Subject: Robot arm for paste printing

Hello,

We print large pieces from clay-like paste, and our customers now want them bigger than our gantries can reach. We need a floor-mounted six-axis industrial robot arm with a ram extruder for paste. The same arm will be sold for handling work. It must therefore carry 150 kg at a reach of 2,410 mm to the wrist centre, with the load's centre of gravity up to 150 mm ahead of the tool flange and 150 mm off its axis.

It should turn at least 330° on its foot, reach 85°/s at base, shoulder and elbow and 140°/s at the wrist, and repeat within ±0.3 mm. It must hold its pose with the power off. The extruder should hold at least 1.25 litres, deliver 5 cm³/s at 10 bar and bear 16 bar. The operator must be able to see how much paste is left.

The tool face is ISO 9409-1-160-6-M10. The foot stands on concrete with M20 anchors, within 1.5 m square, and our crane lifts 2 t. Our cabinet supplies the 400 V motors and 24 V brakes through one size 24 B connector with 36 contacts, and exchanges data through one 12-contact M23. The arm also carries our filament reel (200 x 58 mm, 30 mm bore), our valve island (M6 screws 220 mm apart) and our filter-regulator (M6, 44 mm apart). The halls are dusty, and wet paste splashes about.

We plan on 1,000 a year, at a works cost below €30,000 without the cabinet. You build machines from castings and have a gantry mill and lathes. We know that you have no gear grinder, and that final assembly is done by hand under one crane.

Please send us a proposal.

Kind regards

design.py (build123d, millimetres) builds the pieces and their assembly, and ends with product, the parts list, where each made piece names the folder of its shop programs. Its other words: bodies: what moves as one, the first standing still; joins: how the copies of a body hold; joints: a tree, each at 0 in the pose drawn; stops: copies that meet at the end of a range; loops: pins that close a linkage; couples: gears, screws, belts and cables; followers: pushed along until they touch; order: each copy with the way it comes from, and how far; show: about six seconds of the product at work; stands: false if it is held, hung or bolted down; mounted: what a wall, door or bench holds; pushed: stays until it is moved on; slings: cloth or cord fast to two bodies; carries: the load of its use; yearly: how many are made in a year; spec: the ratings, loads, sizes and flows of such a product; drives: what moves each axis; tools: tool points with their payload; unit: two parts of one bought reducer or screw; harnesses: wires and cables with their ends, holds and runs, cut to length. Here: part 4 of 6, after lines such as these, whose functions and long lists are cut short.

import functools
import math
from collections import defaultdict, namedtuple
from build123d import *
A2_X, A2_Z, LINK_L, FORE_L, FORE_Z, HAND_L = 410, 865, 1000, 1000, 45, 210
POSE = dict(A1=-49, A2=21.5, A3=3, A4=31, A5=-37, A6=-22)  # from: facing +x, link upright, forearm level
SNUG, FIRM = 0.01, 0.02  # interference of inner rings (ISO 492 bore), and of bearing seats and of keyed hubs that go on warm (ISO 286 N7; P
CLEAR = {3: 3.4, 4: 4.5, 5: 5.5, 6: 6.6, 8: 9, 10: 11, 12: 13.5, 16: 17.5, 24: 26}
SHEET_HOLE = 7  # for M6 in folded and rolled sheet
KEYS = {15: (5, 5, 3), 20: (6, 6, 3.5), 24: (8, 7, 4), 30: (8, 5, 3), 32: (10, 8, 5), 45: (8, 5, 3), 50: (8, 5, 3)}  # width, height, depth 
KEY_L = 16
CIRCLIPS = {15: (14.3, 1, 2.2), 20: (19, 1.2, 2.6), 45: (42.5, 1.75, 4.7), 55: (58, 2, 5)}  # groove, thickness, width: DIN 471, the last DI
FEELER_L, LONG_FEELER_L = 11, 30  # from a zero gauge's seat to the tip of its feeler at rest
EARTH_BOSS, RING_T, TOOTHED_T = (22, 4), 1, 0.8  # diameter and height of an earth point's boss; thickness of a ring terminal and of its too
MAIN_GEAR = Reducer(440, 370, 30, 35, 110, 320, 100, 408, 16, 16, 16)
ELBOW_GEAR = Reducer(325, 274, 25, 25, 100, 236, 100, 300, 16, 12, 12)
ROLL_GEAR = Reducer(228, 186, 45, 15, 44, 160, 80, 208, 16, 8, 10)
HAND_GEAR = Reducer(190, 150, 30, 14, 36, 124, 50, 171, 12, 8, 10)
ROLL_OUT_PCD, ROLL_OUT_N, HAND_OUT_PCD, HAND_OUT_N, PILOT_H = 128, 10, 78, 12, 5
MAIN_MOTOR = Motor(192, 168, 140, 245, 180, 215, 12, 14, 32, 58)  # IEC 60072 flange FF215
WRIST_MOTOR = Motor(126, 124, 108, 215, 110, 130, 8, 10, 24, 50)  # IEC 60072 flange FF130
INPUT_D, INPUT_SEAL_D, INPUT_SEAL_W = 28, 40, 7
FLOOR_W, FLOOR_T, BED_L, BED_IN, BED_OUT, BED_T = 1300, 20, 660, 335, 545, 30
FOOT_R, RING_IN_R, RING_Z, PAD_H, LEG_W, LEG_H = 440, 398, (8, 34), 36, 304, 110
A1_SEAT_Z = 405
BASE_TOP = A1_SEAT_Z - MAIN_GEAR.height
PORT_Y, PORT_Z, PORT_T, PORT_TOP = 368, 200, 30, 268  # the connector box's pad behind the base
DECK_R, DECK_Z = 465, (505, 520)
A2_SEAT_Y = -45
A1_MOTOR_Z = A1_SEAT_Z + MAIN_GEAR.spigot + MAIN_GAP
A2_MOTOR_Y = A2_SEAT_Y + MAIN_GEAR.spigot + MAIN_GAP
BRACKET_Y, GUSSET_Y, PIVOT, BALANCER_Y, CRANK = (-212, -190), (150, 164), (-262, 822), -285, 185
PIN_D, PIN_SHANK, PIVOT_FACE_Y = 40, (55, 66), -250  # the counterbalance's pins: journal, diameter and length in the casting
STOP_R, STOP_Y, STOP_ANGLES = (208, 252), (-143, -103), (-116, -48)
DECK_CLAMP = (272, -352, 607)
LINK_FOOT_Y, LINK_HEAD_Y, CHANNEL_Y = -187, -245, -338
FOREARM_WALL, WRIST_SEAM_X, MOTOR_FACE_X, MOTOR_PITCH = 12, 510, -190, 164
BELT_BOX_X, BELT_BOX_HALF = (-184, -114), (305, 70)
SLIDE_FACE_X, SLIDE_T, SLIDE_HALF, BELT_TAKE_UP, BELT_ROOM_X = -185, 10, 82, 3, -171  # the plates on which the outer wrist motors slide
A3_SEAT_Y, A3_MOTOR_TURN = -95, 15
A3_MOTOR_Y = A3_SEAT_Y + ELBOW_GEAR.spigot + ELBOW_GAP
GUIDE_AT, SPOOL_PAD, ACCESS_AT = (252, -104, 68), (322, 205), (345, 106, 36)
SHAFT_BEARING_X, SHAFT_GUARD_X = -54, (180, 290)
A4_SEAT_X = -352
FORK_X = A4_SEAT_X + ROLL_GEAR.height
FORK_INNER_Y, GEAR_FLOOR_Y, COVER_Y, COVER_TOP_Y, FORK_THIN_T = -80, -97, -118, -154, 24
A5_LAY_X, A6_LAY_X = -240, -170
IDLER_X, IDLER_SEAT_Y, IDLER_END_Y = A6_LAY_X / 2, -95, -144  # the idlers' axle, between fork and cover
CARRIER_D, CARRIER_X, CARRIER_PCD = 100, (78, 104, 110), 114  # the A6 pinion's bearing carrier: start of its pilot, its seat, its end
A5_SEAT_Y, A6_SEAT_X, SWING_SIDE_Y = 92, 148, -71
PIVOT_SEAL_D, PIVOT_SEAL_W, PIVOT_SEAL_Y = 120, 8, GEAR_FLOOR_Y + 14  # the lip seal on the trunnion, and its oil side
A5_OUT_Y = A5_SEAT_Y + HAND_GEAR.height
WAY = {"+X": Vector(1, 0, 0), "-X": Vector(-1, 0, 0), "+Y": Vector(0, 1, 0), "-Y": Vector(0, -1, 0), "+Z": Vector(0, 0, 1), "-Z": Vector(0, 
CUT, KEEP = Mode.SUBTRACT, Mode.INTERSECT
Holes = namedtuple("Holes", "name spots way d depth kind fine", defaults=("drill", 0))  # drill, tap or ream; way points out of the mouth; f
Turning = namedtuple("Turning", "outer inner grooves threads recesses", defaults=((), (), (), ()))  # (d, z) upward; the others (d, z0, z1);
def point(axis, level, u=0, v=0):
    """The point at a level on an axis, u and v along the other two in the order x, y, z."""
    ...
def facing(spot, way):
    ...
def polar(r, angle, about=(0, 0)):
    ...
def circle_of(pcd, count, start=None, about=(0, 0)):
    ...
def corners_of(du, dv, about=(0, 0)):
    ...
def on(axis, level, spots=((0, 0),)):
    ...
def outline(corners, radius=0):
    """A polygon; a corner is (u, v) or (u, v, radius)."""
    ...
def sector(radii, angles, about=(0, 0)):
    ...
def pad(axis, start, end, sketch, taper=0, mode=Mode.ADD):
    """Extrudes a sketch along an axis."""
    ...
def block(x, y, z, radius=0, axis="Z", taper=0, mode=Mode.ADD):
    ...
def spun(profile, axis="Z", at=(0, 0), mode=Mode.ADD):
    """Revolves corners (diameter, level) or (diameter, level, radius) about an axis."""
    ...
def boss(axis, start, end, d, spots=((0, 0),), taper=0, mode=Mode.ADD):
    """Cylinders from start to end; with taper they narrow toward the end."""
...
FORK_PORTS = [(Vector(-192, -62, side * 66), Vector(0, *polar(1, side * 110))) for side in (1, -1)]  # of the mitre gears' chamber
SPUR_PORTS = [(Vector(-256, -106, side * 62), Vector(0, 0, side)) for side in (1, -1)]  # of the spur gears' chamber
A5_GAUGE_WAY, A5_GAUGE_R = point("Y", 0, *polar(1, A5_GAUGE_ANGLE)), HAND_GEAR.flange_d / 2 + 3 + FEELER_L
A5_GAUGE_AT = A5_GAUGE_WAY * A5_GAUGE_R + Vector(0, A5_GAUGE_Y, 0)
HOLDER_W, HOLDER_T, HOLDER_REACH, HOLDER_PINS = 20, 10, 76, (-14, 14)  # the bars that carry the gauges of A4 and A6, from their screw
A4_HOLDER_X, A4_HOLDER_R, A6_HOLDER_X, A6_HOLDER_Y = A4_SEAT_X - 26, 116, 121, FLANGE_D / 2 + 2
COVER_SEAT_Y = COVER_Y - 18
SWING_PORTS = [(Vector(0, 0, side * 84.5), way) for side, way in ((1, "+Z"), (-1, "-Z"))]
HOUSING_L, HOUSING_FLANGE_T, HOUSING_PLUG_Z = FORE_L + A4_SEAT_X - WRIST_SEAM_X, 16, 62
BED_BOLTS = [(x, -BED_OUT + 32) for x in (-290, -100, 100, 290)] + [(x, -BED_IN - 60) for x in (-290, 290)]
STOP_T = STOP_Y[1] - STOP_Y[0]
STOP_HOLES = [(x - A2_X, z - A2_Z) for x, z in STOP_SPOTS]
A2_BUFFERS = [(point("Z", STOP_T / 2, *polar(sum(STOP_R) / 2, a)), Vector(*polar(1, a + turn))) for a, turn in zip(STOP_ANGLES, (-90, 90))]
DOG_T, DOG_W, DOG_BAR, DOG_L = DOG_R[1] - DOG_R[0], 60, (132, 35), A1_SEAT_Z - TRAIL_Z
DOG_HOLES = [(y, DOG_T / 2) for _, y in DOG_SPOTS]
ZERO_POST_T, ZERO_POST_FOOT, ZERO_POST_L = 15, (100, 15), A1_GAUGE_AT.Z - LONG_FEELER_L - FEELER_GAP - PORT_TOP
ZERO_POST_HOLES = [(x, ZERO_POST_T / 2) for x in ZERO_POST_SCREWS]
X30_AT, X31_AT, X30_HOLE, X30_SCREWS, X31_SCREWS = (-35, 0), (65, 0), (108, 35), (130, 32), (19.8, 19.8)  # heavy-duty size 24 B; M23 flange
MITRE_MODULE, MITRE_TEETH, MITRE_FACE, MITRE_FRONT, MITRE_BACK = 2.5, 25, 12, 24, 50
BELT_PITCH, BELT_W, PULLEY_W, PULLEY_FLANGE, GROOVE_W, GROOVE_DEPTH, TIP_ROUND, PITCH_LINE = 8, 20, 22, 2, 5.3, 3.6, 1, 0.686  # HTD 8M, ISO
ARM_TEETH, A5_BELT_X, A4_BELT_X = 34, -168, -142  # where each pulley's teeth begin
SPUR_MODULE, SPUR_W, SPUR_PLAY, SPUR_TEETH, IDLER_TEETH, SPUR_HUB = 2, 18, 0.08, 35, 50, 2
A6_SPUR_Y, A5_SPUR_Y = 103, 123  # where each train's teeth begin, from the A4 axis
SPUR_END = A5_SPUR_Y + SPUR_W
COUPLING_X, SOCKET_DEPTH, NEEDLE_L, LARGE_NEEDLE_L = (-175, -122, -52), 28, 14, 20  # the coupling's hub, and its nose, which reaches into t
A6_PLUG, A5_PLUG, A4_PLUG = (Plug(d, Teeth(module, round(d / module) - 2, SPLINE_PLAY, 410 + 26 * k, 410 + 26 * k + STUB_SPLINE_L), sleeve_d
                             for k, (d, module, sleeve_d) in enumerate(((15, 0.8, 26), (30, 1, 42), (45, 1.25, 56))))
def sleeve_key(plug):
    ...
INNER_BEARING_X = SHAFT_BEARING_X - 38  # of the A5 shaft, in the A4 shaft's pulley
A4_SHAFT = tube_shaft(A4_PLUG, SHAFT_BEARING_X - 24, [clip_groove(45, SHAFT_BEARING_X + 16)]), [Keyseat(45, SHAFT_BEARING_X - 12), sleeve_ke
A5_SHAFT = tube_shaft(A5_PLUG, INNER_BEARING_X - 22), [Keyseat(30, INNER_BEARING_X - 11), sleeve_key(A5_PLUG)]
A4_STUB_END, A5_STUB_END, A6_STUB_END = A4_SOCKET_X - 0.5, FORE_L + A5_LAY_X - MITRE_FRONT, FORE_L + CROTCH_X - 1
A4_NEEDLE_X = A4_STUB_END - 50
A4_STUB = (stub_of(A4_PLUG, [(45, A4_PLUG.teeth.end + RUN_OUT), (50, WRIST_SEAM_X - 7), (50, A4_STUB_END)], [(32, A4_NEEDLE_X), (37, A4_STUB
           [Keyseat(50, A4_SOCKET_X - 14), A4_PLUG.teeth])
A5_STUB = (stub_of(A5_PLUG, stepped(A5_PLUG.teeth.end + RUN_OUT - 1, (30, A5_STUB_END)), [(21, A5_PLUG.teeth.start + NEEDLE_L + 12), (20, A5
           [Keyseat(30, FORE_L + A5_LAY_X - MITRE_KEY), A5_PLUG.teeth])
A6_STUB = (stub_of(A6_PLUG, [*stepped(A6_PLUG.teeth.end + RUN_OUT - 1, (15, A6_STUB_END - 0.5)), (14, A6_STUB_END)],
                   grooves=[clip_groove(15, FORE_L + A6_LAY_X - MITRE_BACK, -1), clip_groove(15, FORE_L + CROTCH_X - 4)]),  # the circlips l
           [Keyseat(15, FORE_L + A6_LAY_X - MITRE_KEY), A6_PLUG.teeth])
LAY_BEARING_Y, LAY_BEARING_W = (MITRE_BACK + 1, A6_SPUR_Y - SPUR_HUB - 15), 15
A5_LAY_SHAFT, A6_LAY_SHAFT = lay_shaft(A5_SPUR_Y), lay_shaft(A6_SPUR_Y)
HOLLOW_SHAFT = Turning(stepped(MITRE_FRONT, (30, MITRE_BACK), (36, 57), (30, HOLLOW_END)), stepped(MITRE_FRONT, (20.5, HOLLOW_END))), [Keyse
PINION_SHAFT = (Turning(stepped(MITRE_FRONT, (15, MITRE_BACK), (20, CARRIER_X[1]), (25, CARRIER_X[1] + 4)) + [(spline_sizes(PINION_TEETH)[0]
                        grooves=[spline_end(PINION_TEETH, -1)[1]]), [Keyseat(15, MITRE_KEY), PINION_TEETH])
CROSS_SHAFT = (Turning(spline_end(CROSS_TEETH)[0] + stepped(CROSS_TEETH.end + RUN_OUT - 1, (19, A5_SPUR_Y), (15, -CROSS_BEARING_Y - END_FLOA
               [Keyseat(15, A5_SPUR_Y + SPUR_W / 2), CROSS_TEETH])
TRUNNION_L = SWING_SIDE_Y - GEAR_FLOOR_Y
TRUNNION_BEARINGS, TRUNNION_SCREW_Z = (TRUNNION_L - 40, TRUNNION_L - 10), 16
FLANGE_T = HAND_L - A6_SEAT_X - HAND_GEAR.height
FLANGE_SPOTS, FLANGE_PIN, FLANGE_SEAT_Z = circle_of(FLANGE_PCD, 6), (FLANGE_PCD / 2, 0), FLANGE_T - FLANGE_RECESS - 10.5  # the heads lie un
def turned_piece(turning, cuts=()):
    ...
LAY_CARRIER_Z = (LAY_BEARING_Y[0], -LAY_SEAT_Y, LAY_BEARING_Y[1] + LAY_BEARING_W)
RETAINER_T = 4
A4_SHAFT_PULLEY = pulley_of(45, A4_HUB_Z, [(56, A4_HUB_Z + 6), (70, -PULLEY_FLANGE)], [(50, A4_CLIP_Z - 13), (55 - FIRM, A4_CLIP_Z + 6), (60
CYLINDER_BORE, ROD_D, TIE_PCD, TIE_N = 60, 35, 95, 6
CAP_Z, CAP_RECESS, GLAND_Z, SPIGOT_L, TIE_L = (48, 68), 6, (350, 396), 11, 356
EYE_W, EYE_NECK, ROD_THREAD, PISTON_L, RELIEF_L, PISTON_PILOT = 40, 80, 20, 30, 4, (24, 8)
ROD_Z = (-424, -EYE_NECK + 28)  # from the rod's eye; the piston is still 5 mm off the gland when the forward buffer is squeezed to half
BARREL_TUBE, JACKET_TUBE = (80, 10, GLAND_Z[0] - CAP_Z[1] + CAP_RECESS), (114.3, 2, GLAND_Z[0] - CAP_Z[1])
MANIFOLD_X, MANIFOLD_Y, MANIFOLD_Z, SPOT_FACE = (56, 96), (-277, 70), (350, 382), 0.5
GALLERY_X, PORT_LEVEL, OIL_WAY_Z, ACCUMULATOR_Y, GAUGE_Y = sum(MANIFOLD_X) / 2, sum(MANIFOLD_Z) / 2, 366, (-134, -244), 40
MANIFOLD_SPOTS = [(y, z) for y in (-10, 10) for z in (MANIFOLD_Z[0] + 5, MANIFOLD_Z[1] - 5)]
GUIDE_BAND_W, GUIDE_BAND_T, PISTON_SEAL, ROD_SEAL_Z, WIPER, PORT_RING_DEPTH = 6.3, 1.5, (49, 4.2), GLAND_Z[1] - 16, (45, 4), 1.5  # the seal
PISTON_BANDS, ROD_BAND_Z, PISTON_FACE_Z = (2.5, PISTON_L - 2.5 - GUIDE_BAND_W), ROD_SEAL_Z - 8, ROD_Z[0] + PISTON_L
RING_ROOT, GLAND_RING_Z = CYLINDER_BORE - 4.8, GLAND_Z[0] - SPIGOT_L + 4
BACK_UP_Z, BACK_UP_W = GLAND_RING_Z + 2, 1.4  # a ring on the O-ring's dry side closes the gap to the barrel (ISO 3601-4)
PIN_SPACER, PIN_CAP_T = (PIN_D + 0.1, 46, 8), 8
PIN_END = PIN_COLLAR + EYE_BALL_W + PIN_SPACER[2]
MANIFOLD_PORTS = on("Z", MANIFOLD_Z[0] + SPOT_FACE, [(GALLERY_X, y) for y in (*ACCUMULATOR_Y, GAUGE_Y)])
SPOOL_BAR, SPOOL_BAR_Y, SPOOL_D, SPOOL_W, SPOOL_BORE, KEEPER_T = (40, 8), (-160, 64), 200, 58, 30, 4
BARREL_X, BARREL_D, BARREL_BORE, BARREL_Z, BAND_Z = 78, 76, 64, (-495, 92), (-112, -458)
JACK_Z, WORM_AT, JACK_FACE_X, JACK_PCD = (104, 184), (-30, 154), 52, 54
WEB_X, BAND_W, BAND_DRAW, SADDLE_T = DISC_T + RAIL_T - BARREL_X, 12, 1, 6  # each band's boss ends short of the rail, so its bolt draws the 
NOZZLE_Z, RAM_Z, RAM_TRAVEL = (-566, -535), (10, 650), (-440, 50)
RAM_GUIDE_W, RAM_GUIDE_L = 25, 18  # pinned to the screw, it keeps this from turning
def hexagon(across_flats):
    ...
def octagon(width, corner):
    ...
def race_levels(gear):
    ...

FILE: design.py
def headless_screw(d, length):
    with BuildPart() as screw:  # ISO 4026, DIN 906
        boss("Z", 0, -length, d)
        pad("Z", 0, -4, hexagon(d / 2), mode=CUT)
    return screw.part


def circlip(d):
    root, thickness, width = CIRCLIPS[d]
    side = math.copysign(1, d - root)
    with BuildPart() as clip:
        pad("Z", 0, thickness, sector(sorted((root / 2, root / 2 + side * width)), (10, 350)))
        for angles in ((10, 36), (324, 350)):
            pad("Z", 0, thickness, sector(sorted((root / 2, root / 2 + side * (width + 1.4))), angles))
        boss("Z", 0, thickness, 1.7, [polar(root / 2 + side * (width / 2 + 0.75), a) for a in (-23, 23)], mode=CUT)
    return clip.part


def zero_gauge(feeler_l):
    """A cartridge with a sprung feeler of 8 mm stroke, under a cap; a dial gauge is screwed on in the cap's place."""
    return turned_piece(Turning([(0.6, -feeler_l), *stepped(2 - feeler_l, (3, -8), (8, 0), (16, 6), (14, 12))]))


def make_flat_sided_pin():
    with BuildPart() as pin:  # it locates along x only
        turn(Turning(stepped(0, (20 + FIRM, 50))))  # m6
        for side in (1, -1):
            pad("Z", BED_T + 1, 50, outline([(-11, side * 1.5), (0, side * 8), (11, side * 1.5), (11, side * 11), (-11, side * 11)]), mode=CUT)
    return pin.part


def make_rod_seal():
    with BuildPart() as seal:  # its lips, drawn free, face the oil
        spun([(ROD_D + 0.1, 7), (45, 7), (45.4, 0), (42.6, 0), (41.6, 5), (38.2, 5), (36.6, 0), (ROD_D - 1.2, 0)])
    return seal.part


def guide_band(bore, d):
    with BuildPart() as band:
        pad("Z", 0.05, GUIDE_BAND_W - 0.05, sector((bore / 2, d / 2), (3, 357)))
    return band.part


def o_ring(bore, cord):
    with BuildPart() as ring:
        Torus((bore + cord) / 2, cord / 2)
    return ring.part


def stud_part(thread, length, *steps):
    """A round part on a threaded stud; it bears on z = 0."""
    return turned_piece(Turning(stepped(-length, (thread, 0), *steps)))


def make_screw_plug():
    with BuildPart() as plug:  # DIN 908
        turn(Turning(stepped(-12, (16, 0), (21, 3))))
        pad("Z", 3, -4, hexagon(8), mode=CUT)
    return plug.part


TIE_POST_H = 25


def hexagon_standoff(d, flats, height):
    with BuildPart() as standoff:
        pad("Z", 0, height, hexagon(flats))
        boss("Z", 0, -1.5 * d, d)
        boss("Z", height, height - 3 * d, d, mode=CUT)
    return standoff.part


def make_cable_gland():
    with BuildPart() as gland:
        pad("Z", 0, 5, hexagon(15))
        spun([(0, -6), (12, -6), (12, 5), (14.5, 5), (14.5, 19, 3), (0, 19)])
        boss("Z", -6, 19, 6.2, mode=CUT)
    return gland.part


def make_tie_mount():
    with BuildPart() as mount:
        block((-11, 11), (-8, 8), (0, 10), 2)
        block((-4.5, 4.5), (-9, 9), (3.5, 6.5), mode=CUT)
        boss("Z", 0, -9, 6)
    return mount.part


CLAMP_PLATE_T = 3


def block_clamp(size):
    with BuildPart() as clamp:
        block((-size.length / 2, size.length / 2), (-15, 15), (0, size.height + CLAMP_PLATE_T), 4)
        boss("Y", -16, 16, size.bore, [(0, size.height / 2)], mode=CUT)
        boss("Z", 0, size.height + CLAMP_PLATE_T, SHEET_HOLE, [(side * size.pitch / 2, 0) for side in (-1, 1)], mode=CUT)
    return clamp.part


def make_conduit_collar():
    return turned_piece(Turning(stepped(-15, (GUIDE_D + 8, 15)), stepped(-15, (GUIDE_D, 0), (CONDUIT_CLAMP.bore, 15))))


def make_accumulator():
    with BuildPart() as shell:
        spun([(0, 185), (24, 185), (24, 175), (106, 175, 40), (106, 16, 36), (27, 16), (27, 0), (16, 0), (16, -14), (8, -14), (8, 22), (95, 22, 32), (95, 169, 36), (0, 169)])
    return shell.part


def make_pressure_gauge():
    with BuildPart() as gauge:
        boss("Z", -12, 24, 16)
        pad("Z", 0, 10, hexagon(20))
        spun([(0, 14), (50, 14, 3), (50, -14, 2), (44, -14), (44, -11), (0, -11)], "Y", (0, 44))
    return gauge.part


def make_bellows():
    folds, wall, start, cuff = 10, 0.8, 11, (SPAN - GLAND_Z[1] - 55, SPAN - GLAND_Z[1] - 47)
    flanks = [(60 if k % 2 else 106 - 1.1 * k, start + (cuff[0] - start) * k / (2 * folds)) for k in range(2 * folds + 1)]
    with BuildPart() as boot:  # drawn folded; 350 mm of wall for the 265 mm that it spans at full stroke
        spun([(119, -6), (119, start), *flanks, (0, cuff[0]), (0, cuff[0] + wall), *[(d + 2 * wall, z + wall) for d, z in flanks[::-1]], (122, start + wall), (122, -6)])
        pad("Z", *cuff, outline(corners_of(EYE_W + 3, EYE_W + 3), 1.5))
        pad("Z", cuff[0] - 1, cuff[1], outline(corners_of(EYE_W - 0.4, EYE_W - 0.4)), mode=CUT)
    return boot.part


def make_valve_block():
    with BuildPart() as valves:  # z stands out from the bracket
        block((-120, 120), (-48, 48), (0, 6), 4)
        block((-100, 15), (-50, 0), (6, 62), 3)
        block((-100, -5), (2, 62), (6, 72), 8)
        for x in (20, 48, 76):
            block((x, x + 24), (-52, 30), (6, 70), 3)
            block((x + 2, x + 22), (30, 50), (14, 50), 3)
        boss("Z", 62, 70, 16, [(x, -28) for x in (-80, -45, -10)])
        boss("Z", 0, 6, CLEAR[6], VALVE_SPOTS, mode=CUT)
    return valves.part


AIR_BODY = (-88, 88)


def make_air_unit():
    x, z = AIR_BODY
    with BuildPart() as unit:  # filter-regulator on its bracket, with shut-off valve and hose tail
        pad("Y", -32, 32, outline([(12, 0), (12, 4), (x + 4, 4), (x + 4, z - 20), (x, z - 20), (x, 0)]))
        spun([(0, -78), (8, -78), (8, -68), (44, -68, 8), (46, 10), (58, 10), (58, 58, 6), (30, 60), (32, 98, 4), (0, 98)], "Y", (x, z))
        boss("X", x, x + 44, 38, [(34, z)])
        boss("X", x, x + 38, 16, [(-14, z)])
        boss("Z", z, z + 130, 15, [(x, -10)])
        boss("Z", z + 28, z + 68, 25, [(x, -10)])
        spun([(0, 2), (22, 2, 5), (22, -28), (13, -28), (13, -45), (17, -45), (17, -102, 4), (0, -102)], "Y", (x, z + 130))
        boss("Z", -1, 5, CLEAR[6], AIR_SPOTS, mode=CUT)
    return unit.part


def make_motor_socket():
    with BuildPart() as socket:  # heavy-duty bulkhead housing, size 24 B
        pad("Z", 0, 5, pierced(outline(corners_of(140, 43), 4), (CLEAR[4], corners_of(*X30_SCREWS))))
        pad("Z", 5, 29, outline(corners_of(120, 43), 5))
        pad("Z", 29, 12, outline(corners_of(111, 34), 3), mode=CUT)
        pad("Z", 0, -8, outline(corners_of(X30_HOLE[0] - 2, X30_HOLE[1] - 2), 3))
    return socket.part


def make_data_socket():
    with BuildPart() as socket:  # M23 flange socket
        pad("Z", 0, 3, pierced(outline(corners_of(27, 27), 3), (CLEAR[3], corners_of(*X31_SCREWS))))
        spun([(0, -8), (19.5, -8), (19.5, 0), (22, 0), (22, 24), (18, 24), (18, 10), (0, 10)])
    return socket.part


def make_spool():
    with BuildPart() as spool:
        spun([(SPOOL_BORE, 0), *stepped(0, (SPOOL_D, 3), (128, SPOOL_W - 3), (SPOOL_D, SPOOL_W)), (SPOOL_BORE, SPOOL_W)])
        for angle in (115, 235, 355):
            pad("Z", -1, SPOOL_W + 1, outline([polar(67, angle - 6), polar(91, angle - 9), polar(91, angle + 9), polar(67, angle + 6)], 4), mode=CUT)
    return spool.part


def make_band_clamp():
    with BuildPart() as clamp:
        sleeve(BARREL_D, BARREL_D + 1.6, -BAND_W / 2, BAND_W / 2)
        boss("X", WEB_X + BAND_DRAW, -BARREL_D / 2 - 0.2, 14)
        boss("Y", -14, 14, 10, [(BARREL_D / 2 + 5.2, 0)])
        boss("X", WEB_X + BAND_DRAW, WEB_X + BAND_DRAW + 16, 8, mode=CUT)
    return clamp.part


NEMA_23, NEMA_HOLES, NEMA_PILOT, STEPPER_L = 56.4, 47.14, 38.1, 76


def make_jack_housing():
    low, high = JACK_Z
    with BuildPart() as housing:
        spun([(0, low), *stepped(low, (76, low + 8), (84, low + 14), (78, low + 24), (84, low + 30), (78, low + 40), (84, low + 46), (78, high - 14), (84, high - 8), (76, high)), (0, high)])
        boss("X", -40, JACK_FACE_X - 8, 38, [WORM_AT])
        pad("X", JACK_FACE_X - 8, JACK_FACE_X, outline(corners_of(58, 58, WORM_AT), 5))
        boss("Z", low, high, 16.2, mode=CUT)
        boss("Z", WORM_AT[1] - 14.1, WORM_AT[1] + 14.1, 44.1, mode=CUT)
        boss("X", -32, JACK_FACE_X, 15.1, [WORM_AT], mode=CUT)
        boss("X", JACK_FACE_X - 2, JACK_FACE_X, NEMA_PILOT, [WORM_AT], mode=CUT)
        boss("X", JACK_FACE_X - 8, JACK_FACE_X, 4, corners_of(NEMA_HOLES, NEMA_HOLES, WORM_AT), mode=CUT)
        boss("Z", low, low + 12, 5, circle_of(JACK_PCD, 4, 0), mode=CUT)
        boss("Z", high, high - 12, 5, circle_of(JACK_PCD, 4, 0), mode=CUT)
    return housing.part


def make_jack_worm():
    return turned_piece(Turning(stepped(3, (15, JACK_FACE_X + 31.8)), stepped(3, (6.35, 22), (0, JACK_FACE_X + 31.8))))


def make_jack_screw():
    pin = Holes("cross pin", on("X", 8, [(0, RAM_Z[1] - RAM_GUIDE_L / 2)]), "+X", 5 - FIRM, 17)  # ordered with both ends machined
    return turned_piece(Turning(stepped(RAM_Z[0] - 20, (10, RAM_Z[0]), (15.9, RAM_Z[1]))), [pin])


def make_stepper_case():
    with BuildPart() as case:  # NEMA 23
        pad("Z", 0, -5, pierced(outline(corners_of(NEMA_23, NEMA_23), 4), (5, corners_of(NEMA_HOLES, NEMA_HOLES))))
        pad("Z", -5, -STEPPER_L, octagon(NEMA_23, 15.5))
        boss("Z", 0, 1.6, NEMA_PILOT)
        block((NEMA_23 / 2 - 1, NEMA_23 / 2 + 7), (-9, 9), (-STEPPER_L + 4, -STEPPER_L + 14))
        boss("Z", -60, 2, 6.45, mode=CUT)
    return case.part


# ======== Where each copy sits, and in which order it goes on ========
BASE = Pos(0, 0, FLOOR_T + BED_T)
COLUMN = BASE * Rot(0, 0, POSE["A1"])
LINK = COLUMN * Pos(A2_X, 0, A2_Z) * Rot(0, POSE["A2"], 0)
ARM = LINK * Pos(0, 0, LINK_L) * Rot(0, POSE["A3"], 0)
WRIST = ARM * Pos(FORE_L, 0, FORE_Z)
FORK = WRIST * Rot(POSE["A4"], 0, 0)
SWING = FORK * Rot(0, POSE["A5"], 0)
TOOL = SWING * Pos(HAND_L, 0, 0) * Rot(POSE["A6"], 0, 0)
EXTRUDER = TOOL * Pos(BARREL_X, 0, 0)
BEARINGS = {"3004": (20, 42, 16), "6002": (15, 32, 9), "6004": (20, 42, 12), "6006": (30, 55, 13), "6009": (45, 75, 16), "6304": (20, 52, LAY_BEARING_W), "61820": (100, 125, 13), "61902": (15, 28, 7)}
PLACES, WHERE, BODIES, JOINS, PARTS = defaultdict(list), {}, defaultdict(list, base=[]), [], {}


def at(frame, spot=(0, 0, 0), way="+Z", x=None, turned=0):
    """A place in a frame, with the piece's z along way."""
    if not isinstance(way, str):
        return frame * facing(spot, way).location
    return frame * Plane(spot, WAY[x or ("+Y" if way[1] == "X" else "+X")], WAY[way]).location * Rot(0, 0, turned)


def spot_in(frame, spot=(0, 0, 0)):
    return [round(v, 4) for v in (frame * Pos(*spot)).position]


def way_in(frame, way):
    return [round(v, 7) for v in (frame * Pos(*(WAY[way] if isinstance(way, str) else way))).position - frame.position]


def fit(piece, body, place, **joins):
    """Sets one copy on a body, notes how it is joined to others, and gives its name."""
    PLACES[piece].append(place)
    name = f"{piece}-{len(PLACES[piece])}"
    WHERE[name] = place
    BODIES[body].append(name)
    JOINS.extend([name, other, how] for how, other in joins.items())
    return name


def put(names, travel, frame=None, way="+Z"):
    """A step of the order: the copies come from so far along their own z, or along a way in a frame."""
    names = [names] if isinstance(names, str) else list(names)
    return {"put": names, "from": [math.copysign(1, travel) * v for v in way_in(frame or WHERE[names[0]], way)], "travel": abs(travel)}


def led(names, frame, *moves):
    return {"put": [names] if isinstance(names, str) else names, "path": [way_in(frame, move) for move in moves]}


def built_aside(name, steps, travel, frame, way="+Z"):
    return [{"group": name, "steps": steps}, put("@" + name, travel, frame, way)]


def screwed(piece, body, frame, way, level, spots, travel=None):
    names = [fit(piece, body, at(frame, spot, way)) for spot in on(way, level, spots)]
    return put(names, travel or int(piece.rpartition("x")[2]) + 2)


def bearing(size, place, turning, shaft, standing, housing=None):
    inner, outer = fit(f"Bearing {size} inner ring", turning, place, press=shaft), fit(f"Bearing {size} outer ring", standing, place)
    JOINS.extend([[outer, housing, "press"]] if housing else [])
    return [inner, outer]


def key_in(shaft, body, seat):
    width, height, depth = KEYS[seat.d]
    return fit(f"Key {width}x{height}x{KEY_L}", body, WHERE[shaft] * Pos(seat.d / 2 - depth, 0, seat.z))


def keyed(shaft, body, seat):
    return put(key_in(shaft, body, seat), 8, way="+X")


def motor_parts(axis, kind, body, rotor_body, place, turned=0):
    case = fit(f"{kind} motor case", body, place)
    inside = [fit(f"{kind} motor {part}", body, place) for part in ("stator", "brake", "resolver")]
    rotor = fit(f"{kind} motor rotor", rotor_body, place * Rot(0, 0, turned))
    PARTS[axis + " motor"] = [case, rotor]
    return [case, *inside, rotor]


def reducer_parts(axis, kind, gear, bodies, places):
    """bodies, places: of the case, the output and the input."""
    case, output, hub = (fit(f"{kind} reducer {part}", body, place) for part, body, place in zip(("case", "output", "input"), bodies, places))
    races = [fit(f"{kind} reducer bearing", bodies[0], places[0] * Pos(0, 0, z)) for z in race_levels(gear)]
    PARTS[axis + " reducer"] = [hub, output]
    return [case, output, hub, *races, fit(f"{kind} reducer seal", bodies[0], places[0] * Pos(0, 0, gear.height - 11))]


def main_motor(axis, shaft, body, place):
    parts = motor_parts(axis, "Main", body, axis + " rotor", place)
    steps = [put(parts, 100), put(fit(shaft, axis + " rotor", place, press=parts[-1]), 60)]
    return [*built_aside(axis + " motor", steps, -200, place), screwed("Screw M12x35", body, place, "-Z", -MAIN_MOTOR.flange_t, circle_of(MAIN_MOTOR.pcd, 4))]


def conduit_clamp(name, body, place, piece="Loop clamp", size=LOOP_CLAMP):
    clamp = PARTS[name] = fit(piece, body, place)
    return [put(clamp, 30), screwed(size.screw, body, place, "+Z", size.height + CLAMP_PLATE_T, [(side * size.pitch / 2, 0) for side in (-1, 1)])]


def gauge(body, frame, way, spot, piece="Long zero gauge"):
    return put(fit(piece, body, at(frame, spot, way)), LONG_FEELER_L + 2)


def held_gauge(body, casting, place, piece):
    """A gauge on its bar, which is pinned and screwed to a casting."""
    return [put([fit("Dowel 5x24", body, place * Pos(x, 0, HOLDER_T - 24), press=casting) for x in HOLDER_PINS], 20), put(fit("Gauge holder", body, place), 15),
            screwed("Screw M8x25", body, place, "+Z", HOLDER_T, [(0, 0)]), gauge(body, place, "+Z", (HOLDER_REACH, 0, HOLDER_T), piece)]


def plugged(body, frame, ports, piece="Grease plug"):
    return [put(fit(piece, body, at(frame, *port) * Pos(0, 0, -2)), 15) for port in ports]

def earth_points(body, casting, frame, spots, way):
    """A screw and a toothed washer over each ring terminal."""
    PARTS[body + " earth"] = [(casting, frame, spot, way) for spot in spots]
    return [put([fit(piece, body, at(frame, spot, way) * Pos(0, 0, level)) for spot in spots], 18) for piece, level in (("Toothed washer", RING_T), ("Screw M8x16", RING_T + TOOTHED_T))]


def sprung_on(piece, body, place, **joins):
    return {"put": [fit(piece, body, place, **joins)], "in_place": "opened"}


def clipped(d, body, line, groove):
    return sprung_on(f"Circlip {d}", body, line * Pos(0, 0, groove[1] + 0.05))


def plate_steps():
    floor = Pos(0, 0, 0)
    return [put(fit("Floor plate", "base", floor), 50), *[put(fit("Bed plate", "base", at(floor, (0, 0, FLOOR_T), turned=90 * k)), 50) for k in range(4)],
            put([fit(pin, "base", BASE * Pos(*spot, -BED_T), press=plate) for pin, spot, plate in zip(("Dowel 20x50", "Flat-sided pin"), FOOT_PINS, ("Bed plate-1", "Bed plate-3"))], 40)]


def column_steps():
    """The column hangs in the crane by three swivel eyebolts while reducer and base are screwed on from below."""
    column = fit("Column", "column", COLUMN)
    seat = (0, 0, A1_SEAT_Z)
    reducer = reducer_parts("A1", "Main", MAIN_GEAR, ("column", "base", "A1 rotor"), (at(COLUMN, seat, "-Z"), at(BASE, seat, "-Z"), at(COLUMN, seat, "-Z", "-Y")))
    ring, datum = fit("Trailing stop", "trailing stop", BASE * Pos(0, 0, TRAIL_Z)), at(BASE, (0, A1_GAUGE_R + ZERO_POST_T / 2, PORT_TOP), "-Y")
    trailing = [put(ring, 40), put(fit("Stop block", "trailing stop", at(WHERE[ring] * Rot(0, 0, BLOCK_ANGLE), (0, BLOCK_T / 2, 0), "-Y"), weld=ring), -20, BASE)]
    foot = [put(fit("Base", "base", BASE), 100), put(fit("Cable tray", "base", BASE * Pos(0, 0, LEG_H)), 250), screwed("Button screw M6x12", "base", BASE, "+Z", LEG_H + TRAY_T, TRAY_SPOTS),
            *conduit_clamp("base clamp", "base", at(BASE, (*polar(LOOP_R, LOOP_ANGLE), LEG_H + TRAY_T), turned=LOOP_ANGLE)),
            *conduit_clamp("screen clamp", "base", at(BASE, (*SCREEN_AT, LEG_H + TRAY_T), turned=SCREEN_TURN), "Screen clamp", SCREEN_CLAMP),
            *earth_points("base", "Base-1", BASE, BASE_EARTH, "+Z"), *plugged("base", BASE, [A1_DRAIN]),
            *[put(fit("Large buffer", "base", at(BASE, *buffer)), 25) for buffer in A1_BUFFERS], *built_aside("trailing stop", trailing, 120, BASE),
            put([fit("Dowel 5x24", "base", BASE * Pos(x, A1_GAUGE_R, PORT_TOP - 14), press="Base-1") for x in ZERO_POST_PINS], 20),
            put(fit("Zero post", "base", datum), 20, way="+Y"), screwed("Screw M8x30", "base", datum, "+Y", ZERO_POST_FOOT[1], ZERO_POST_HOLES)]
    carousel = [put(column, 100), *plugged("column", COLUMN, [*A1_PORTS, LUG_PLUG]), *earth_points("column", column, COLUMN, COLUMN_EARTH, "+Z"),
                put(fit("Input seal", "column", at(COLUMN, (0, 0, A1_SEAT_Z + GEAR_ROOM + INPUT_SEAL_W + 1), "-Z"), press=column), 60),
                *[step for name, a in zip(("loop clamp", "slot clamp"), HANGER_ANGLES) for step in conduit_clamp(name, "column", at(COLUMN, (*polar(LOOP_R, a), DECK_Z[0]), "-Z", turned=-a))],
                *[led(fit("Tie mount", "column", COLUMN * Pos(*spot, DECK_Z[1])), COLUMN, (0, 0, 120), away)
                  for spot, away in zip(DECK_TIES, ((0, -200, 0), (-400, 0, 0), (-300, -300, 0)))],
                put(reducer, 60), screwed("Screw M16x65", "column", WHERE[reducer[0]], "+Z", MAIN_GEAR.flange_t, case_spots(MAIN_GEAR)),
                put(fit("Stop dog", "column", dog := at(COLUMN, (-DOG_R[1], 0, A1_SEAT_Z), "+X")), -40, way="+Y"), screwed("Screw M16x60", "column", dog, "-Y", -DOG_BAR[1], DOG_HOLES, 100),
                put(fit("Clamp post", "column", post := COLUMN * Pos(*DECK_CLAMP[:2], DECK_Z[1])), 40), screwed("Screw M8x25", "column", post, "-Z", POST_SEAT_Z - DECK_Z[1], POST_SPOTS),
                *built_aside("foot", foot, -200, BASE), screwed("Screw M16x60", "base", BASE, "-Z", BASE_TOP - BASE_PLATE_T, output_spots(MAIN_GEAR))]
    rows = (("Washer M24", PAD_H, FOOT_SPOTS[:2]), ("Bolt M24x65", PAD_H + 4, FOOT_SPOTS[:2]),
            ("Washer M16", 0, BED_BOLTS), ("Bolt M16x50", 3, BED_BOLTS))  # the bed plates last, when the base has drawn them to its pins
    return [*built_aside("base and column", carousel, 200, BASE),
            *[led([fit(piece, "base", BASE * Pos(*quarter(spot, k), level)) for spot in spots], BASE, (0, 0, 70), (*quarter((0, -300), k), 0)) for piece, level, spots in rows for k in range(4)]]


def shoulder_steps():
    seat, segment = at(COLUMN, (A2_X, A2_SEAT_Y, A2_Z), "-Y"), at(COLUMN, (A2_X, STOP_Y[1], A2_Z), "-Y")
    reducer = reducer_parts("A2", "Main", MAIN_GEAR, ("column", "link arm", "A2 rotor"), (seat, at(LINK, (0, A2_SEAT_Y, 0), "-Y"), seat * Rot(0, 0, 180)))
    return [put(fit("Input seal", "column", seat * Pos(0, 0, -GEAR_ROOM - INPUT_SEAL_W - 1), press="Column-1"), 200),
            put(reducer, 200), screwed("Screw M16x65", "column", seat, "+Z", MAIN_GEAR.flange_t, case_spots(MAIN_GEAR)),
            put([fit("Dowel 10x20", "column", at(COLUMN, spot, "-Y"), press="Column-1") for spot in on("Y", STOP_Y[1] + 10, STOP_PINS)], 60),
            *built_aside("A2 stop", [put(fit("Stop segment", "column", segment), 50), *[put(fit("Buffer", "column", at(segment, *buffer)), 15) for buffer in A2_BUFFERS]], 80, segment),
            screwed("Screw M10x50", "column", segment, "+Z", STOP_T - 11, STOP_HOLES),
            screwed("Screw plug", "column", COLUMN, "+Y", A2_SEAT_Y + GEAR_ROOM + 16, A2_PLUG_SPOTS, 150),
            *main_motor("A1", "Main input shaft", "column", at(COLUMN, (0, 0, A1_MOTOR_Z), "-Z", "-Y")),
            *main_motor("A2", "Main input shaft", "column", at(COLUMN, (A2_X, A2_MOTOR_Y, A2_Z), "-Y", "-X")),
            put(fit("Link arm", "link arm", LINK), 400, way="-Y"), screwed("Screw M16x60", "link arm", LINK, "-Y", LINK_FOOT_Y, output_spots(MAIN_GEAR)),
            gauge("column", COLUMN, "+Z", A1_GAUGE_AT), gauge("link arm", LINK, "-Y", A2_GAUGE_AT),
            *plugged("link arm", LINK, [A2_DRAIN, A3_DRAIN]), *earth_points("link arm", "Link arm-1", LINK, LINK_EARTH, "-Y")]


SHAFT_LINE = at(FORK, (-FORE_L, 0, 0), "+X")
A5_LINE = at(FORK, way="-Y")


def drive_shaft_steps():
    """The forearm's three shafts, one in the other, with their sleeves, pulleys and bearings."""
    steps, shafts = [], {}
    for axis, plug in (("A6", A6_PLUG), ("A5", A5_PLUG), ("A4", A4_PLUG)):
        shaft = shafts[axis] = fit(axis + " drive shaft", axis + " shaft", SHAFT_LINE)
        steps += [put(shaft, -530), keyed(shaft, axis + " shaft", sleeve_key(plug)), put(fit(axis + " sleeve", axis + " shaft", SHAFT_LINE, press=shaft), 130)]
    pulleys = {axis: fit(axis + " shaft pulley", axis + " shaft", at(SHAFT_LINE, (0, 0, level + PULLEY_W), "-Z"), press=shafts[axis]) for axis, level in (("A4", A4_BELT_X), ("A5", A5_BELT_X))}
    return [*steps, clipped(45, "A4 shaft", SHAFT_LINE, A4_SHAFT[0].grooves[0]), put(bearing("6009", SHAFT_LINE * Pos(0, 0, SHAFT_BEARING_X), "A4 shaft", shafts["A4"], "forearm", "Forearm-1"), -110),
            put(fit("Bearing retainer", "forearm", at(ARM, (SHAFT_BEARING_X, 0, FORE_Z), "-X")), 100), keyed(shafts["A4"], "A4 shaft", A4_SHAFT[1][0]), put(pulleys["A4"], 100),
            put(bearing("6006", SHAFT_LINE * Pos(0, 0, INNER_BEARING_X), "A5 shaft", shafts["A5"], "A4 shaft", pulleys["A4"]), -70), clipped(55, "A4 shaft", WHERE[pulleys["A4"]], A4_SHAFT_PULLEY[0].recesses[0]),
            led(key_in(shafts["A5"], "A5 shaft", A5_SHAFT[1][0]), SHAFT_LINE, (6, 0, 0), (0, 0, -60)), put(pulleys["A5"], 60)]


def elbow_steps():
    seat, motor_turn = at(ARM, (0, A3_SEAT_Y, 0), "-Y"), 90 + A3_MOTOR_TURN
    arm = fit("Forearm", "forearm", ARM)
    reducer = reducer_parts("A3", "Elbow", ELBOW_GEAR, ("forearm", "link arm", "A3 rotor"), (seat, at(LINK, (0, A3_SEAT_Y, LINK_L), "-Y"), seat * Rot(0, 0, motor_turn)))
    bench = [put(arm, 100), put(fit("Input seal", "forearm", at(ARM, (0, A3_WALL_Y + INPUT_SEAL_W + 1, 0), "-Y"), press=arm), 100),
             *[put(fit("Buffer", "forearm", at(ARM, *buffer)), 15) for buffer in A3_BUFFERS], *plugged("forearm", ARM, A3_PORTS),
             *earth_points("forearm", arm, ARM, FOREARM_EARTH, "+Z"), put(fit("Button screw M6x12", "forearm", at(ARM, SPARE_FIXING)), 14), put(fit("Vent plug", "forearm", at(ARM, BELT_VENT, "+X")), 12),
             *[screwed("Blanking screw", "forearm", ARM, way, side * BELT_BOX_HALF[1], FIXTURE_SPOTS, 15) for side, way in ((1, "+Y"), (-1, "-Y"))],
             put(reducer, 100), screwed("Screw M12x50", "forearm", seat, "+Z", ELBOW_GEAR.flange_t, case_spots(ELBOW_GEAR)),
             *built_aside("drive shafts", drive_shaft_steps(), -700, SHAFT_LINE),
             screwed("Screw M5x16", "forearm", ARM, "-X", SHAFT_BEARING_X - RETAINER_T, circle_of(RETAINER_PCD, 4, about=SHAFT_AT), 160),
             *main_motor("A3", "Elbow input shaft", "forearm", at(ARM, (0, A3_MOTOR_Y, 0), "-Y", turned=motor_turn))]
    return [*built_aside("forearm", bench, 300, ARM, "+Y"), screwed("Screw M12x75", "link arm", LINK, "-Y", LINK_HEAD_Y, output_spots(ELBOW_GEAR, HEAD_AT)),
            gauge("link arm", LINK, "-Y", A3_GAUGE_AT)]


def swing_steps():
    housing = fit("Swing housing", "swing", SWING)
    a5_seat, a6_seat, line = at(SWING, (0, A5_SEAT_Y, 0), "+Y"), at(SWING, (A6_SEAT_X, 0, 0), "+X"), at(SWING, way="+X", turned=-POSE["A5"])
    a5 = reducer_parts("A5", "A5", HAND_GEAR, ("swing", "fork", "A5 cross shaft"), (a5_seat, *[at(FORK, (0, A5_SEAT_Y, 0), "+Y")] * 2))
    a6 = reducer_parts("A6", "A6", HAND_GEAR, ("swing", "flange", "A6 pinion"), (a6_seat, at(TOOL, (A6_SEAT_X - HAND_L, 0, 0), "+X"), line * Pos(0, 0, A6_SEAT_X)))
    shaft = fit("Pinion shaft", "A6 pinion", line)
    gear = PARTS["A6 pinion gear"] = fit("Mitre gear bore 15", "A6 pinion", line, press=shaft)
    carrier = fit("Pinion carrier", "swing", at(SWING, way="+X"))
    races = [bearing("6004", line * Pos(0, 0, z), "A6 pinion", shaft, "swing", carrier) for z in (CARRIER_X[1] - BEARINGS["6004"][2], MITRE_BACK)]
    pinion = [put(shaft, 50), put(races[0], -90), put(carrier, -90), put(races[1], -45), keyed(shaft, "A6 pinion", PINION_SHAFT[1][0]), put(gear, -40)]
    return [put(housing, 50), *plugged("swing", SWING, SWING_PORTS, "Oil plug"), put(a5, 50), screwed("Screw M8x30", "swing", a5_seat, "+Z", HAND_GEAR.flange_t, case_spots(HAND_GEAR)),
            *built_aside("A6 pinion", pinion, 130, a6_seat), screwed("Screw M6x16", "swing", WHERE[carrier], "+Z", CARRIER_X[2], circle_of(CARRIER_PCD, 4), 60),
            put(a6, 40), screwed("Screw M8x30", "swing", a6_seat, "+Z", HAND_GEAR.flange_t, case_spots(HAND_GEAR))]


def lay_line(x):
    return A5_LINE * Pos(x, 0, 0) * Rot(0, 0, 180)


def lay_carrier_steps():
    """Both lay shafts get their bearings and mitre gears on the bench; the shims set the backlash."""
    carrier = fit("Lay carrier", "fork", A5_LINE)
    steps = [put(carrier, 50)]
    for axis, x, (_, seats) in (("A5", A5_LAY_X, A5_LAY_SHAFT), ("A6", A6_LAY_X, A6_LAY_SHAFT)):
        body, line = axis + " lay shaft", lay_line(x)
        shaft = fit(body, body, line)
        gear = PARTS[axis + " lay gear"] = fit("Mitre gear bore 15", body, line, press=shaft)
        inner, outer = (bearing("6304", line * Pos(0, 0, z), body, shaft, "fork", carrier) for z in LAY_BEARING_Y)
        steps += [put(inner, -20), put(shaft, 90), put(outer, 70), put(fit("Gear shim", body, line * Pos(0, 0, MITRE_BACK)), -30), keyed(shaft, body, seats[0]), put(gear, -40)]
    return steps


def idler_steps(piece, body, line, level, axle, axle_body):
    gear = PARTS[body] = fit(piece, body, line * Pos(0, 0, level))
    return built_aside(body, [put(gear, 20), put(bearing("3004", line * Pos(0, 0, level + SPUR_HUB), axle_body, axle, body, gear), 20)], 60, line)


def cross_shaft_steps():
    """On the bench, the gear is pressed up to its shoulder and clipped, and the bearing follows it."""
    body, (turning, (seat, _)) = "A5 cross shaft", CROSS_SHAFT
    shaft, end = fit("Cross shaft", body, A5_LINE), turning.outer[-1][1]
    return [put(shaft, 50), keyed(shaft, body, seat), put(fit("Cross shaft gear", body, A5_LINE * Pos(0, 0, A5_SPUR_Y), press=shaft), 40), clipped(15, body, A5_LINE, turning.grooves[1]),
            put(bearing("61902", A5_LINE * Pos(0, 0, end - BEARINGS["61902"][2]), body, shaft, "fork"), 20)]


def spur_train_steps(hollow):
    """A6: lay gear, idler, hollow shaft. A5, above it: lay gear, an idler on the end of the A6 lay shaft, a second idler, cross shaft."""
    middle, a5_lay, a6_lay = A5_LINE * Pos(IDLER_X, 0, 0), lay_line(A5_LAY_X), lay_line(A6_LAY_X)
    axle = fit("Idler axle", "fork", middle, press="Fork-1")
    for axis, line, level in (("A6", a6_lay, A6_SPUR_Y), ("A5", a5_lay, A5_SPUR_Y)):
        PARTS[axis + " spur gear"] = fit("Lay gear", axis + " lay shaft", line * Pos(0, 0, level), press=axis + " lay shaft-1")
    return [put(axle, 40), put(fit("Hollow shaft gear", "A6 hollow shaft", A5_LINE * Pos(0, 0, A6_SPUR_Y), press=hollow), 60),
            keyed("A6 lay shaft-1", "A6 lay shaft", A6_LAY_SHAFT[1][1]), put(PARTS["A6 spur gear"], 60), *idler_steps("Large idler", "A6 idler", middle, A6_SPUR_Y, axle, "fork"),
            *[put([fit("Support washer", body, line * Pos(0, 0, z)) for body, line in (("fork", middle), ("A6 lay shaft", a6_lay))], 40) for z in (A6_SPUR_Y + SPUR_W, A5_SPUR_Y)],
            *built_aside("cross shaft", cross_shaft_steps(), 245, A5_LINE),
            put(fit("Lay gear spacer", "A5 lay shaft", a5_lay * Pos(0, 0, LAY_CARRIER_Z[2])), 60), keyed("A5 lay shaft-1", "A5 lay shaft", A5_LAY_SHAFT[1][1]), put(PARTS["A5 spur gear"], 40),
            *idler_steps("Large idler", "A5 idler", middle, A5_SPUR_Y, axle, "fork"), *idler_steps("Small idler", "A5 first idler", a6_lay, A5_SPUR_Y, "A6 lay shaft-1", "A6 lay shaft"),
            *[clipped(20, body, line, clip_groove(20, SPUR_END)) for body, line in (("fork", middle), ("A5 lay shaft", a5_lay), ("A6 lay shaft", a6_lay))]]


def stub_steps(fork):
    """The stub shafts go into the fork's neck with their mitre gears already on; that of A5 is first seated in the A4 reducer on the bench."""
    inner, middle = fit("A6 stub shaft", "A6 shaft", SHAFT_LINE), fit("A5 stub shaft", "A5 shaft", SHAFT_LINE)
    inner_gear = PARTS["A6 drive gear"] = fit("Left mitre gear bore 15", "A6 shaft", at(FORK, (A6_LAY_X, 0, 0), "-X"), press=inner)
    middle_gear = PARTS["A5 drive gear"] = fit("Mitre gear bore 30", "A5 shaft", at(FORK, (A5_LAY_X, 0, 0), "-X"), press=middle)
    needles = [fit("Needle bearing", "A5 shaft", SHAFT_LINE * Pos(0, 0, z - NEEDLE_L), press=middle) for z in (A5_STUB[0].inner[1][1], A5_STUB_END)]
    seat, clips = (A4_SEAT_X, 0, 0), [clipped(15, "A6 shaft", SHAFT_LINE, groove) for groove in A6_STUB[0].grooves[1:]]
    a4 = reducer_parts("A4", "A4", ROLL_GEAR, ("forearm", "fork", "A4 shaft"), (at(WRIST, seat, "+X"), *[at(FORK, seat, "+X")] * 2))
    outer = fit("A4 stub shaft", "A4 shaft", SHAFT_LINE, press=a4[2])
    stub = [put(middle, 50), put(needles[0], -30), put(fit("A6 shaft seal", "A5 shaft", at(WHERE[needles[0]], way="-Z"), press=middle), 20), put(needles[1], 20),
            put(bearing("6006", at(FORK, (FORK_X + PILOT_H - 13, 0, 0), "+X"), "A5 shaft", middle, "fork", a4[1]), 70)]
    bench = [put(a4, 50), *built_aside("A5 stub shaft", stub, 280, SHAFT_LINE), put(fit("Drive gear spacer", "A5 shaft", at(FORK, (FORK_X + PILOT_H, 0, 0), "+X")), 50),
             keyed(middle, "A5 shaft", A5_STUB[1][0]), put(middle_gear, -40)]
    return [*built_aside("A6 stub shaft", [put(inner, 50), clips[0], keyed(inner, "A6 shaft", A6_STUB[1][0]), put(inner_gear, -110)], -200, SHAFT_LINE),
            put(bearing("6002", at(FORK, (CROTCH_X - 13, 0, 0), "+X"), "A6 shaft", inner, "fork", fork), 250), clips[1],
            put(fit("Bearing cap", "fork", at(FORK, (CROTCH_X + 8, 0, 0), "+X"), press=fork), 250),
            *built_aside("A4 reducer", bench, -340, SHAFT_LINE), screwed("Screw M10x110", "fork", FORK, "-X", A4_SEAT_X - ROLL_GEAR.spigot, output_spots(ROLL_GEAR)),
            *built_aside("A4 stub shaft", [put(outer, 50), put(fit("A5 shaft seal", "A4 shaft", SHAFT_LINE * Pos(0, 0, A4_NEEDLE_X), press=outer), 60),
                                           put(fit("Large needle bearing", "A4 shaft", SHAFT_LINE * Pos(0, 0, A4_NEEDLE_X + 4), press=outer), 60), keyed(outer, "A4 shaft", A4_STUB[1][0])], -230, SHAFT_LINE)]


def wrist_steps():
    fork, ring = fit("Fork", "fork", FORK), at(FORK, (0, A5_OUT_Y + A5_WEB_T, 0), "+Y")
    steps = [put(fork, 50), *[put(fit("Low buffer", "fork", at(FORK, *buffer)), 15) for buffer in A5_BUFFERS], *stub_steps(fork),
             put(fit("Pivot seal", "fork", at(FORK, (0, PIVOT_SEAL_Y, 0), "+Y"), press=fork), -50),
             *built_aside("lay carrier", lay_carrier_steps(), 110, A5_LINE), screwed("Screw M6x20", "fork", A5_LINE, "+Z", LAY_CARRIER_Z[2], LAY_SCREWS),
             *built_aside("swing housing", swing_steps(), 220, FORK, "+X"), put(fit("Centring plug", "fork", at(FORK, (0, A5_OUT_Y, 0), "+Y"), press=fork), 40),
             put(fit("Pressure ring", "fork", ring), 20), screwed("Screw M10x35", "fork", ring, "+Z", PRESSURE_RING_T, output_spots(HAND_GEAR))]
    place = at(SWING, (0, SWING_SIDE_Y, 0), "-Y")
    trunnion, hollow = fit("Trunnion", "swing", place), fit("Hollow shaft", "A6 hollow shaft", A5_LINE)
    gear = PARTS["A6 hollow gear"] = fit("Mitre gear bore 30", "A6 hollow shaft", A5_LINE, press=hollow)
    races = [bearing("6006", place * Pos(0, 0, z), "A6 hollow shaft", hollow, "swing", trunnion) for z in TRUNNION_BEARINGS]
    cartridge = [put(trunnion, 50), put(bearing("61820", place * Pos(0, 0, TRUNNION_L - BEARINGS["61820"][2]), "swing", trunnion, "fork"), -50), put(races[0], -20), put(hollow, -90), put(races[1], 40),
                 *[keyed(hollow, "A6 hollow shaft", seat) for seat in HOLLOW_SHAFT[1]], put(gear, -40)]
    flange = at(TOOL, (-FLANGE_T, 0, 0), "+X")
    return [*steps, *built_aside("trunnion", cartridge, 110, place), screwed("Screw M6x30", "swing", place, "+Z", TRUNNION_SCREW_Z, circle_of(TRUNNION_PCD, 6)), *spur_train_steps(hollow),
            put([fit("Dowel 5x24", "fork", at(FORK, spot, "-Y"), press=fork) for spot in on("Y", COVER_Y + 13, COVER_PINS)], 20),
            put(fit("Gear cover", "fork", FORK), 50, way="-Y"), screwed("Screw M6x30", "fork", FORK, "-Y", COVER_SEAT_Y, COVER_SPOTS),
            put(fit("Tool flange", "flange", flange), 30), screwed("Screw M10x25", "flange", flange, "+Z", FLANGE_SEAT_Z, output_spots(HAND_GEAR)),
            gauge("fork", FORK, A5_GAUGE_WAY, A5_GAUGE_AT, "Zero gauge"), *held_gauge("swing", "Swing housing-1", at(SWING, (A6_HOLDER_X, A6_HOLDER_Y, 0), "+Y"), "Zero gauge"),
            *plugged("fork", FORK, FORK_PORTS + SPUR_PORTS, "Oil plug")]


def wrist_motor(axis, place, rotor_body, piece, height, turned):
    """The bench steps of a motor with its pulley or coupling, and the step of its screws."""
    parts = motor_parts(axis, "Wrist", "forearm", rotor_body, place, turned)
    wheel = fit(piece, rotor_body, WHERE[parts[-1]] * Pos(0, 0, height), press=parts[-1])
    return [put(parts, 50), put(wheel, 60)], screwed("Screw M8x25" if piece == "Coupling" else "Screw M8x18", "forearm", place, "-Z", -WRIST_MOTOR.flange_t, circle_of(WRIST_MOTOR.pcd, 4))


def belt_steps(axis, spot, level, toward):
    """The belt goes in through the middle opening and the motor enters it slid inward; its jack screw draws the belt taut before the plate is clamped."""
    face = SLIDE_FACE_X - SLIDE_T
    belt = fit("Forearm belt", "forearm", at(ARM, (level + 1, 0, FORE_Z), "+X", toward))
    PARTS[axis + " forearm belt"] = dict(between=[axis + " motor pulley-1", axis + " shaft pulley-1"], belt=belt)
    place, slide = at(ARM, point("X", face, *spot), "+X"), at(ARM, point("X", SLIDE_FACE_X, *spot), "-X", "-Y" if toward == "+Z" else "+Y")
    bench, screws = wrist_motor(axis, place, axis + " rotor", axis + " motor pulley", level - face, POSE["A4"] + 180 / ARM_TEETH)
    return [{"put": [belt], "in_place": "wound"}, *built_aside(axis + " motor", [*bench, put(fit("Slide plate", "forearm", slide), -90), screws], -100, place),
            screwed("Screw M5x30", "forearm", slide, "+Y", SLIDE_HALF + JACK_LUG[1], [(0, SLIDE_T / 2)]),
            screwed("Washer M8", "forearm", slide, "+Z", SLIDE_T, SLIDE_SPOTS, 10), screwed("Screw M8x25", "forearm", slide, "+Z", SLIDE_T + 1.6, SLIDE_SPOTS)]

def forearm_steps():
    place, middle = at(ARM, (WRIST_SEAM_X, 0, FORE_Z), "+X"), at(ARM, (MOTOR_FACE_X, 0, FORE_Z), "+X")
    housing, screw_spots = fit("Wrist housing", "forearm", place), circle_of(WRIST_PCD, WRIST_SCREWS)
    steps = [*belt_steps("A4", WRIST_MOTOR_SPOTS[0], A4_BELT_X, "+Z"), *belt_steps("A5", WRIST_MOTOR_SPOTS[1], A5_BELT_X, "-Z")]
    bench, screws = wrist_motor("A6", middle, "A6 shaft", "Coupling", -MOTOR_FACE_X, POSE["A4"])
    return [*steps, *built_aside("A6 motor", bench, -100, middle), screws,
            put([fit("Inspection plug", "forearm", at(ARM, spot, "-Y"), press="Forearm-1") for spot in on("Y", BELT_PORT_Y, BELT_PORTS)], 15),
            *built_aside("wrist housing", [put(housing, 30), put(fit("A4 shaft seal", "forearm", place * Pos(0, 0, -5), press=housing), -20)], 30, place),
            screwed("Washer M10", "forearm", place, "+Z", HOUSING_FLANGE_T, screw_spots, 130), screwed("Screw M10x40", "forearm", place, "+Z", HOUSING_FLANGE_T + 2, screw_spots, 170),
            *[screwed("Screw plug", "forearm", place, way, side * 111, [(0, HOUSING_PLUG_Z)], 20) for way, side in (("+Y", 1), ("-Y", -1))],
            *built_aside("wrist", wrist_steps(), 250, ARM, "+X"),
            *[led(fit("Screw M8x30", "forearm", at(WRIST, (A4_SEAT_X + ROLL_GEAR.flange_t, *spot), "+X")), WRIST, (32, 0, 0), (0, *spot)) for spot in case_spots(ROLL_GEAR)],
            *held_gauge("forearm", housing, at(WRIST, (A4_HOLDER_X, 0, -A4_HOLDER_R), "-Z"), "Long zero gauge")]


def balancer_span(lean):
    """Length and slope from the rear pivot to the crank pin."""
    x, z = polar(CRANK, 180 - lean, A2_AT)
    return math.dist(PIVOT, (x, z)), math.degrees(math.atan2(z - PIVOT[1], x - PIVOT[0]))


SPAN, SLOPE = balancer_span(POSE["A2"])
CYLINDER = at(COLUMN * Pos(PIVOT[0], BALANCER_Y, PIVOT[1]) * Rot(0, -SLOPE, 0), way="+X", x="+Z")


def eye_bearing_step(eye, body, pin_body):
    place = WHERE[eye] * Pos(0, 0, EYE_W / 2)
    return put([fit("Eye bearing ball", pin_body, place), fit("Eye bearing ring", body, place, press=eye)], 50)


def ported(piece, way, spots):
    """Parts screwed into the manifold, each on a bonded seal."""
    return [put([fit(name, "cylinder", at(CYLINDER, spot, way) * Pos(0, 0, z)) for spot in spots], 20) for name, z in (("Bonded seal", 0), (piece, 1.5))]


def balancer_steps():
    end = CYLINDER * Pos(0, 0, SPAN)
    piston, cap = end * Pos(0, 0, ROD_Z[0]), fit("Balancer cap", "cylinder", CYLINDER)
    eyes = [at(frame, (0, EYE_W / 2, 0), "-Y") for frame in (CYLINDER, end)]
    rod = [put(fit("Balancer rod", "piston rod", end), 50), put(fit("O-ring 24x2", "piston rod", piston * Pos(0, 0, PISTON_L - PORT_RING_DEPTH / 2)), -35), put(fit("Balancer piston", "piston rod", piston), -35),
           sprung_on("Piston seal", "piston rod", piston * Pos(0, 0, PISTON_L / 2)), *[sprung_on("Piston guide band", "piston rod", piston * Pos(0, 0, z)) for z in PISTON_BANDS]]
    gland = [put(fit("Balancer gland", "cylinder", CYLINDER), 50), sprung_on("Back-up ring", "cylinder", CYLINDER * Pos(0, 0, BACK_UP_Z)), sprung_on("O-ring 55x3", "cylinder", CYLINDER * Pos(0, 0, GLAND_RING_Z)),
             sprung_on("Rod guide band", "cylinder", CYLINDER * Pos(0, 0, ROD_BAND_Z)), sprung_on("Rod seal", "cylinder", CYLINDER * Pos(0, 0, ROD_SEAL_Z + 1)),
             put(fit("Rod wiper", "cylinder", CYLINDER * Pos(0, 0, GLAND_Z[1] - WIPER[1]), press="Balancer gland-1"), 10)]
    bench = [put(cap, 50), put(fit("Rear eye", "cylinder", eyes[0], weld=cap), 50, CYLINDER, "-Z"), eye_bearing_step("Rear eye-1", "cylinder", "column"),
             *[put(fit(piece, "cylinder", CYLINDER * Pos(0, 0, GLAND_Z[0] - size[2])), 300) for piece, size in (("Balancer barrel", BARREL_TUBE), ("Balancer jacket", JACKET_TUBE))],
             *built_aside("piston rod", rod, 290, CYLINDER), *built_aside("gland", gland, 150, CYLINDER),
             screwed("Tie rod", "cylinder", CYLINDER, "+Z", CAP_Z[0] + 2 + TIE_L, circle_of(TIE_PCD, TIE_N), TIE_L), screwed("Nut M10", "cylinder", CYLINDER, "+Z", GLAND_Z[1], circle_of(TIE_PCD, TIE_N), 20),
             put(fit("Bellows", "piston rod", CYLINDER * Pos(0, 0, GLAND_Z[1]), clamp="Rod eye-1"), 100),
             put(fit("Rod eye", "piston rod", eyes[1]), 40, CYLINDER), eye_bearing_step("Rod eye-1", "piston rod", "link arm"),
             put(fit("O-ring 7x2", "cylinder", at(CYLINDER, (MANIFOLD_X[0] - PORT_RING_DEPTH / 2, 0, OIL_WAY_Z), "+X")), 10),
             put(fit("Manifold", "cylinder", CYLINDER), 30, way="+X"), screwed("Screw M5x50", "cylinder", CYLINDER, "+X", MANIFOLD_X[1], MANIFOLD_SPOTS),
             *[step for piece, y, way in zip(("Fill coupling", "Bursting plug"), MANIFOLD_Y, ("-Y", "+Y")) for step in ported(piece, way, on("Y", y, [(GALLERY_X, PORT_LEVEL)]))],
             *ported("Accumulator", "-Z", MANIFOLD_PORTS[:2]), *ported("Pressure gauge", "-Z", MANIFOLD_PORTS[2:])]
    pins = [("column", "Column-1", "Pivot cap", at(COLUMN, point("Y", PIVOT_FACE_Y, *PIVOT), "-Y")), ("link arm", "Link arm-1", "Crank cap", at(LINK, point("Y", PIVOT_FACE_Y, *CRANK_AT), "-Y"))]
    return [*[put(fit("Balancer pin", body, place, press=casting), 80) for body, casting, _, place in pins],
            *built_aside("counterbalance", bench, 120, COLUMN, "-Y"),
            *[step for body, _, cap, place in pins for step in (put(fit("Pin spacer", body, place * Pos(0, 0, PIN_END - PIN_SPACER[2])), 30), put(fit(cap, body, place * Pos(0, 0, PIN_END)), 30),
                                                                screwed("Bolt M12x150", body, place, "+Z", PIN_END + PIN_CAP_T, [(0, 0)]))]]


PORT = at(BASE, (0, PORT_Y, PORT_Z), "+Y")
RDC = at(COLUMN, (*RDC_AT, DECK_Z[1]), turned=90)
GUIDE = at(ARM, GUIDE_AT, "-Y")
SPOOL = at(ARM, (SPOOL_PAD[0], SPOOL_BAR_Y[0], SPOOL_PAD[1] + SPOOL_BAR[1] / 2), "-Y")
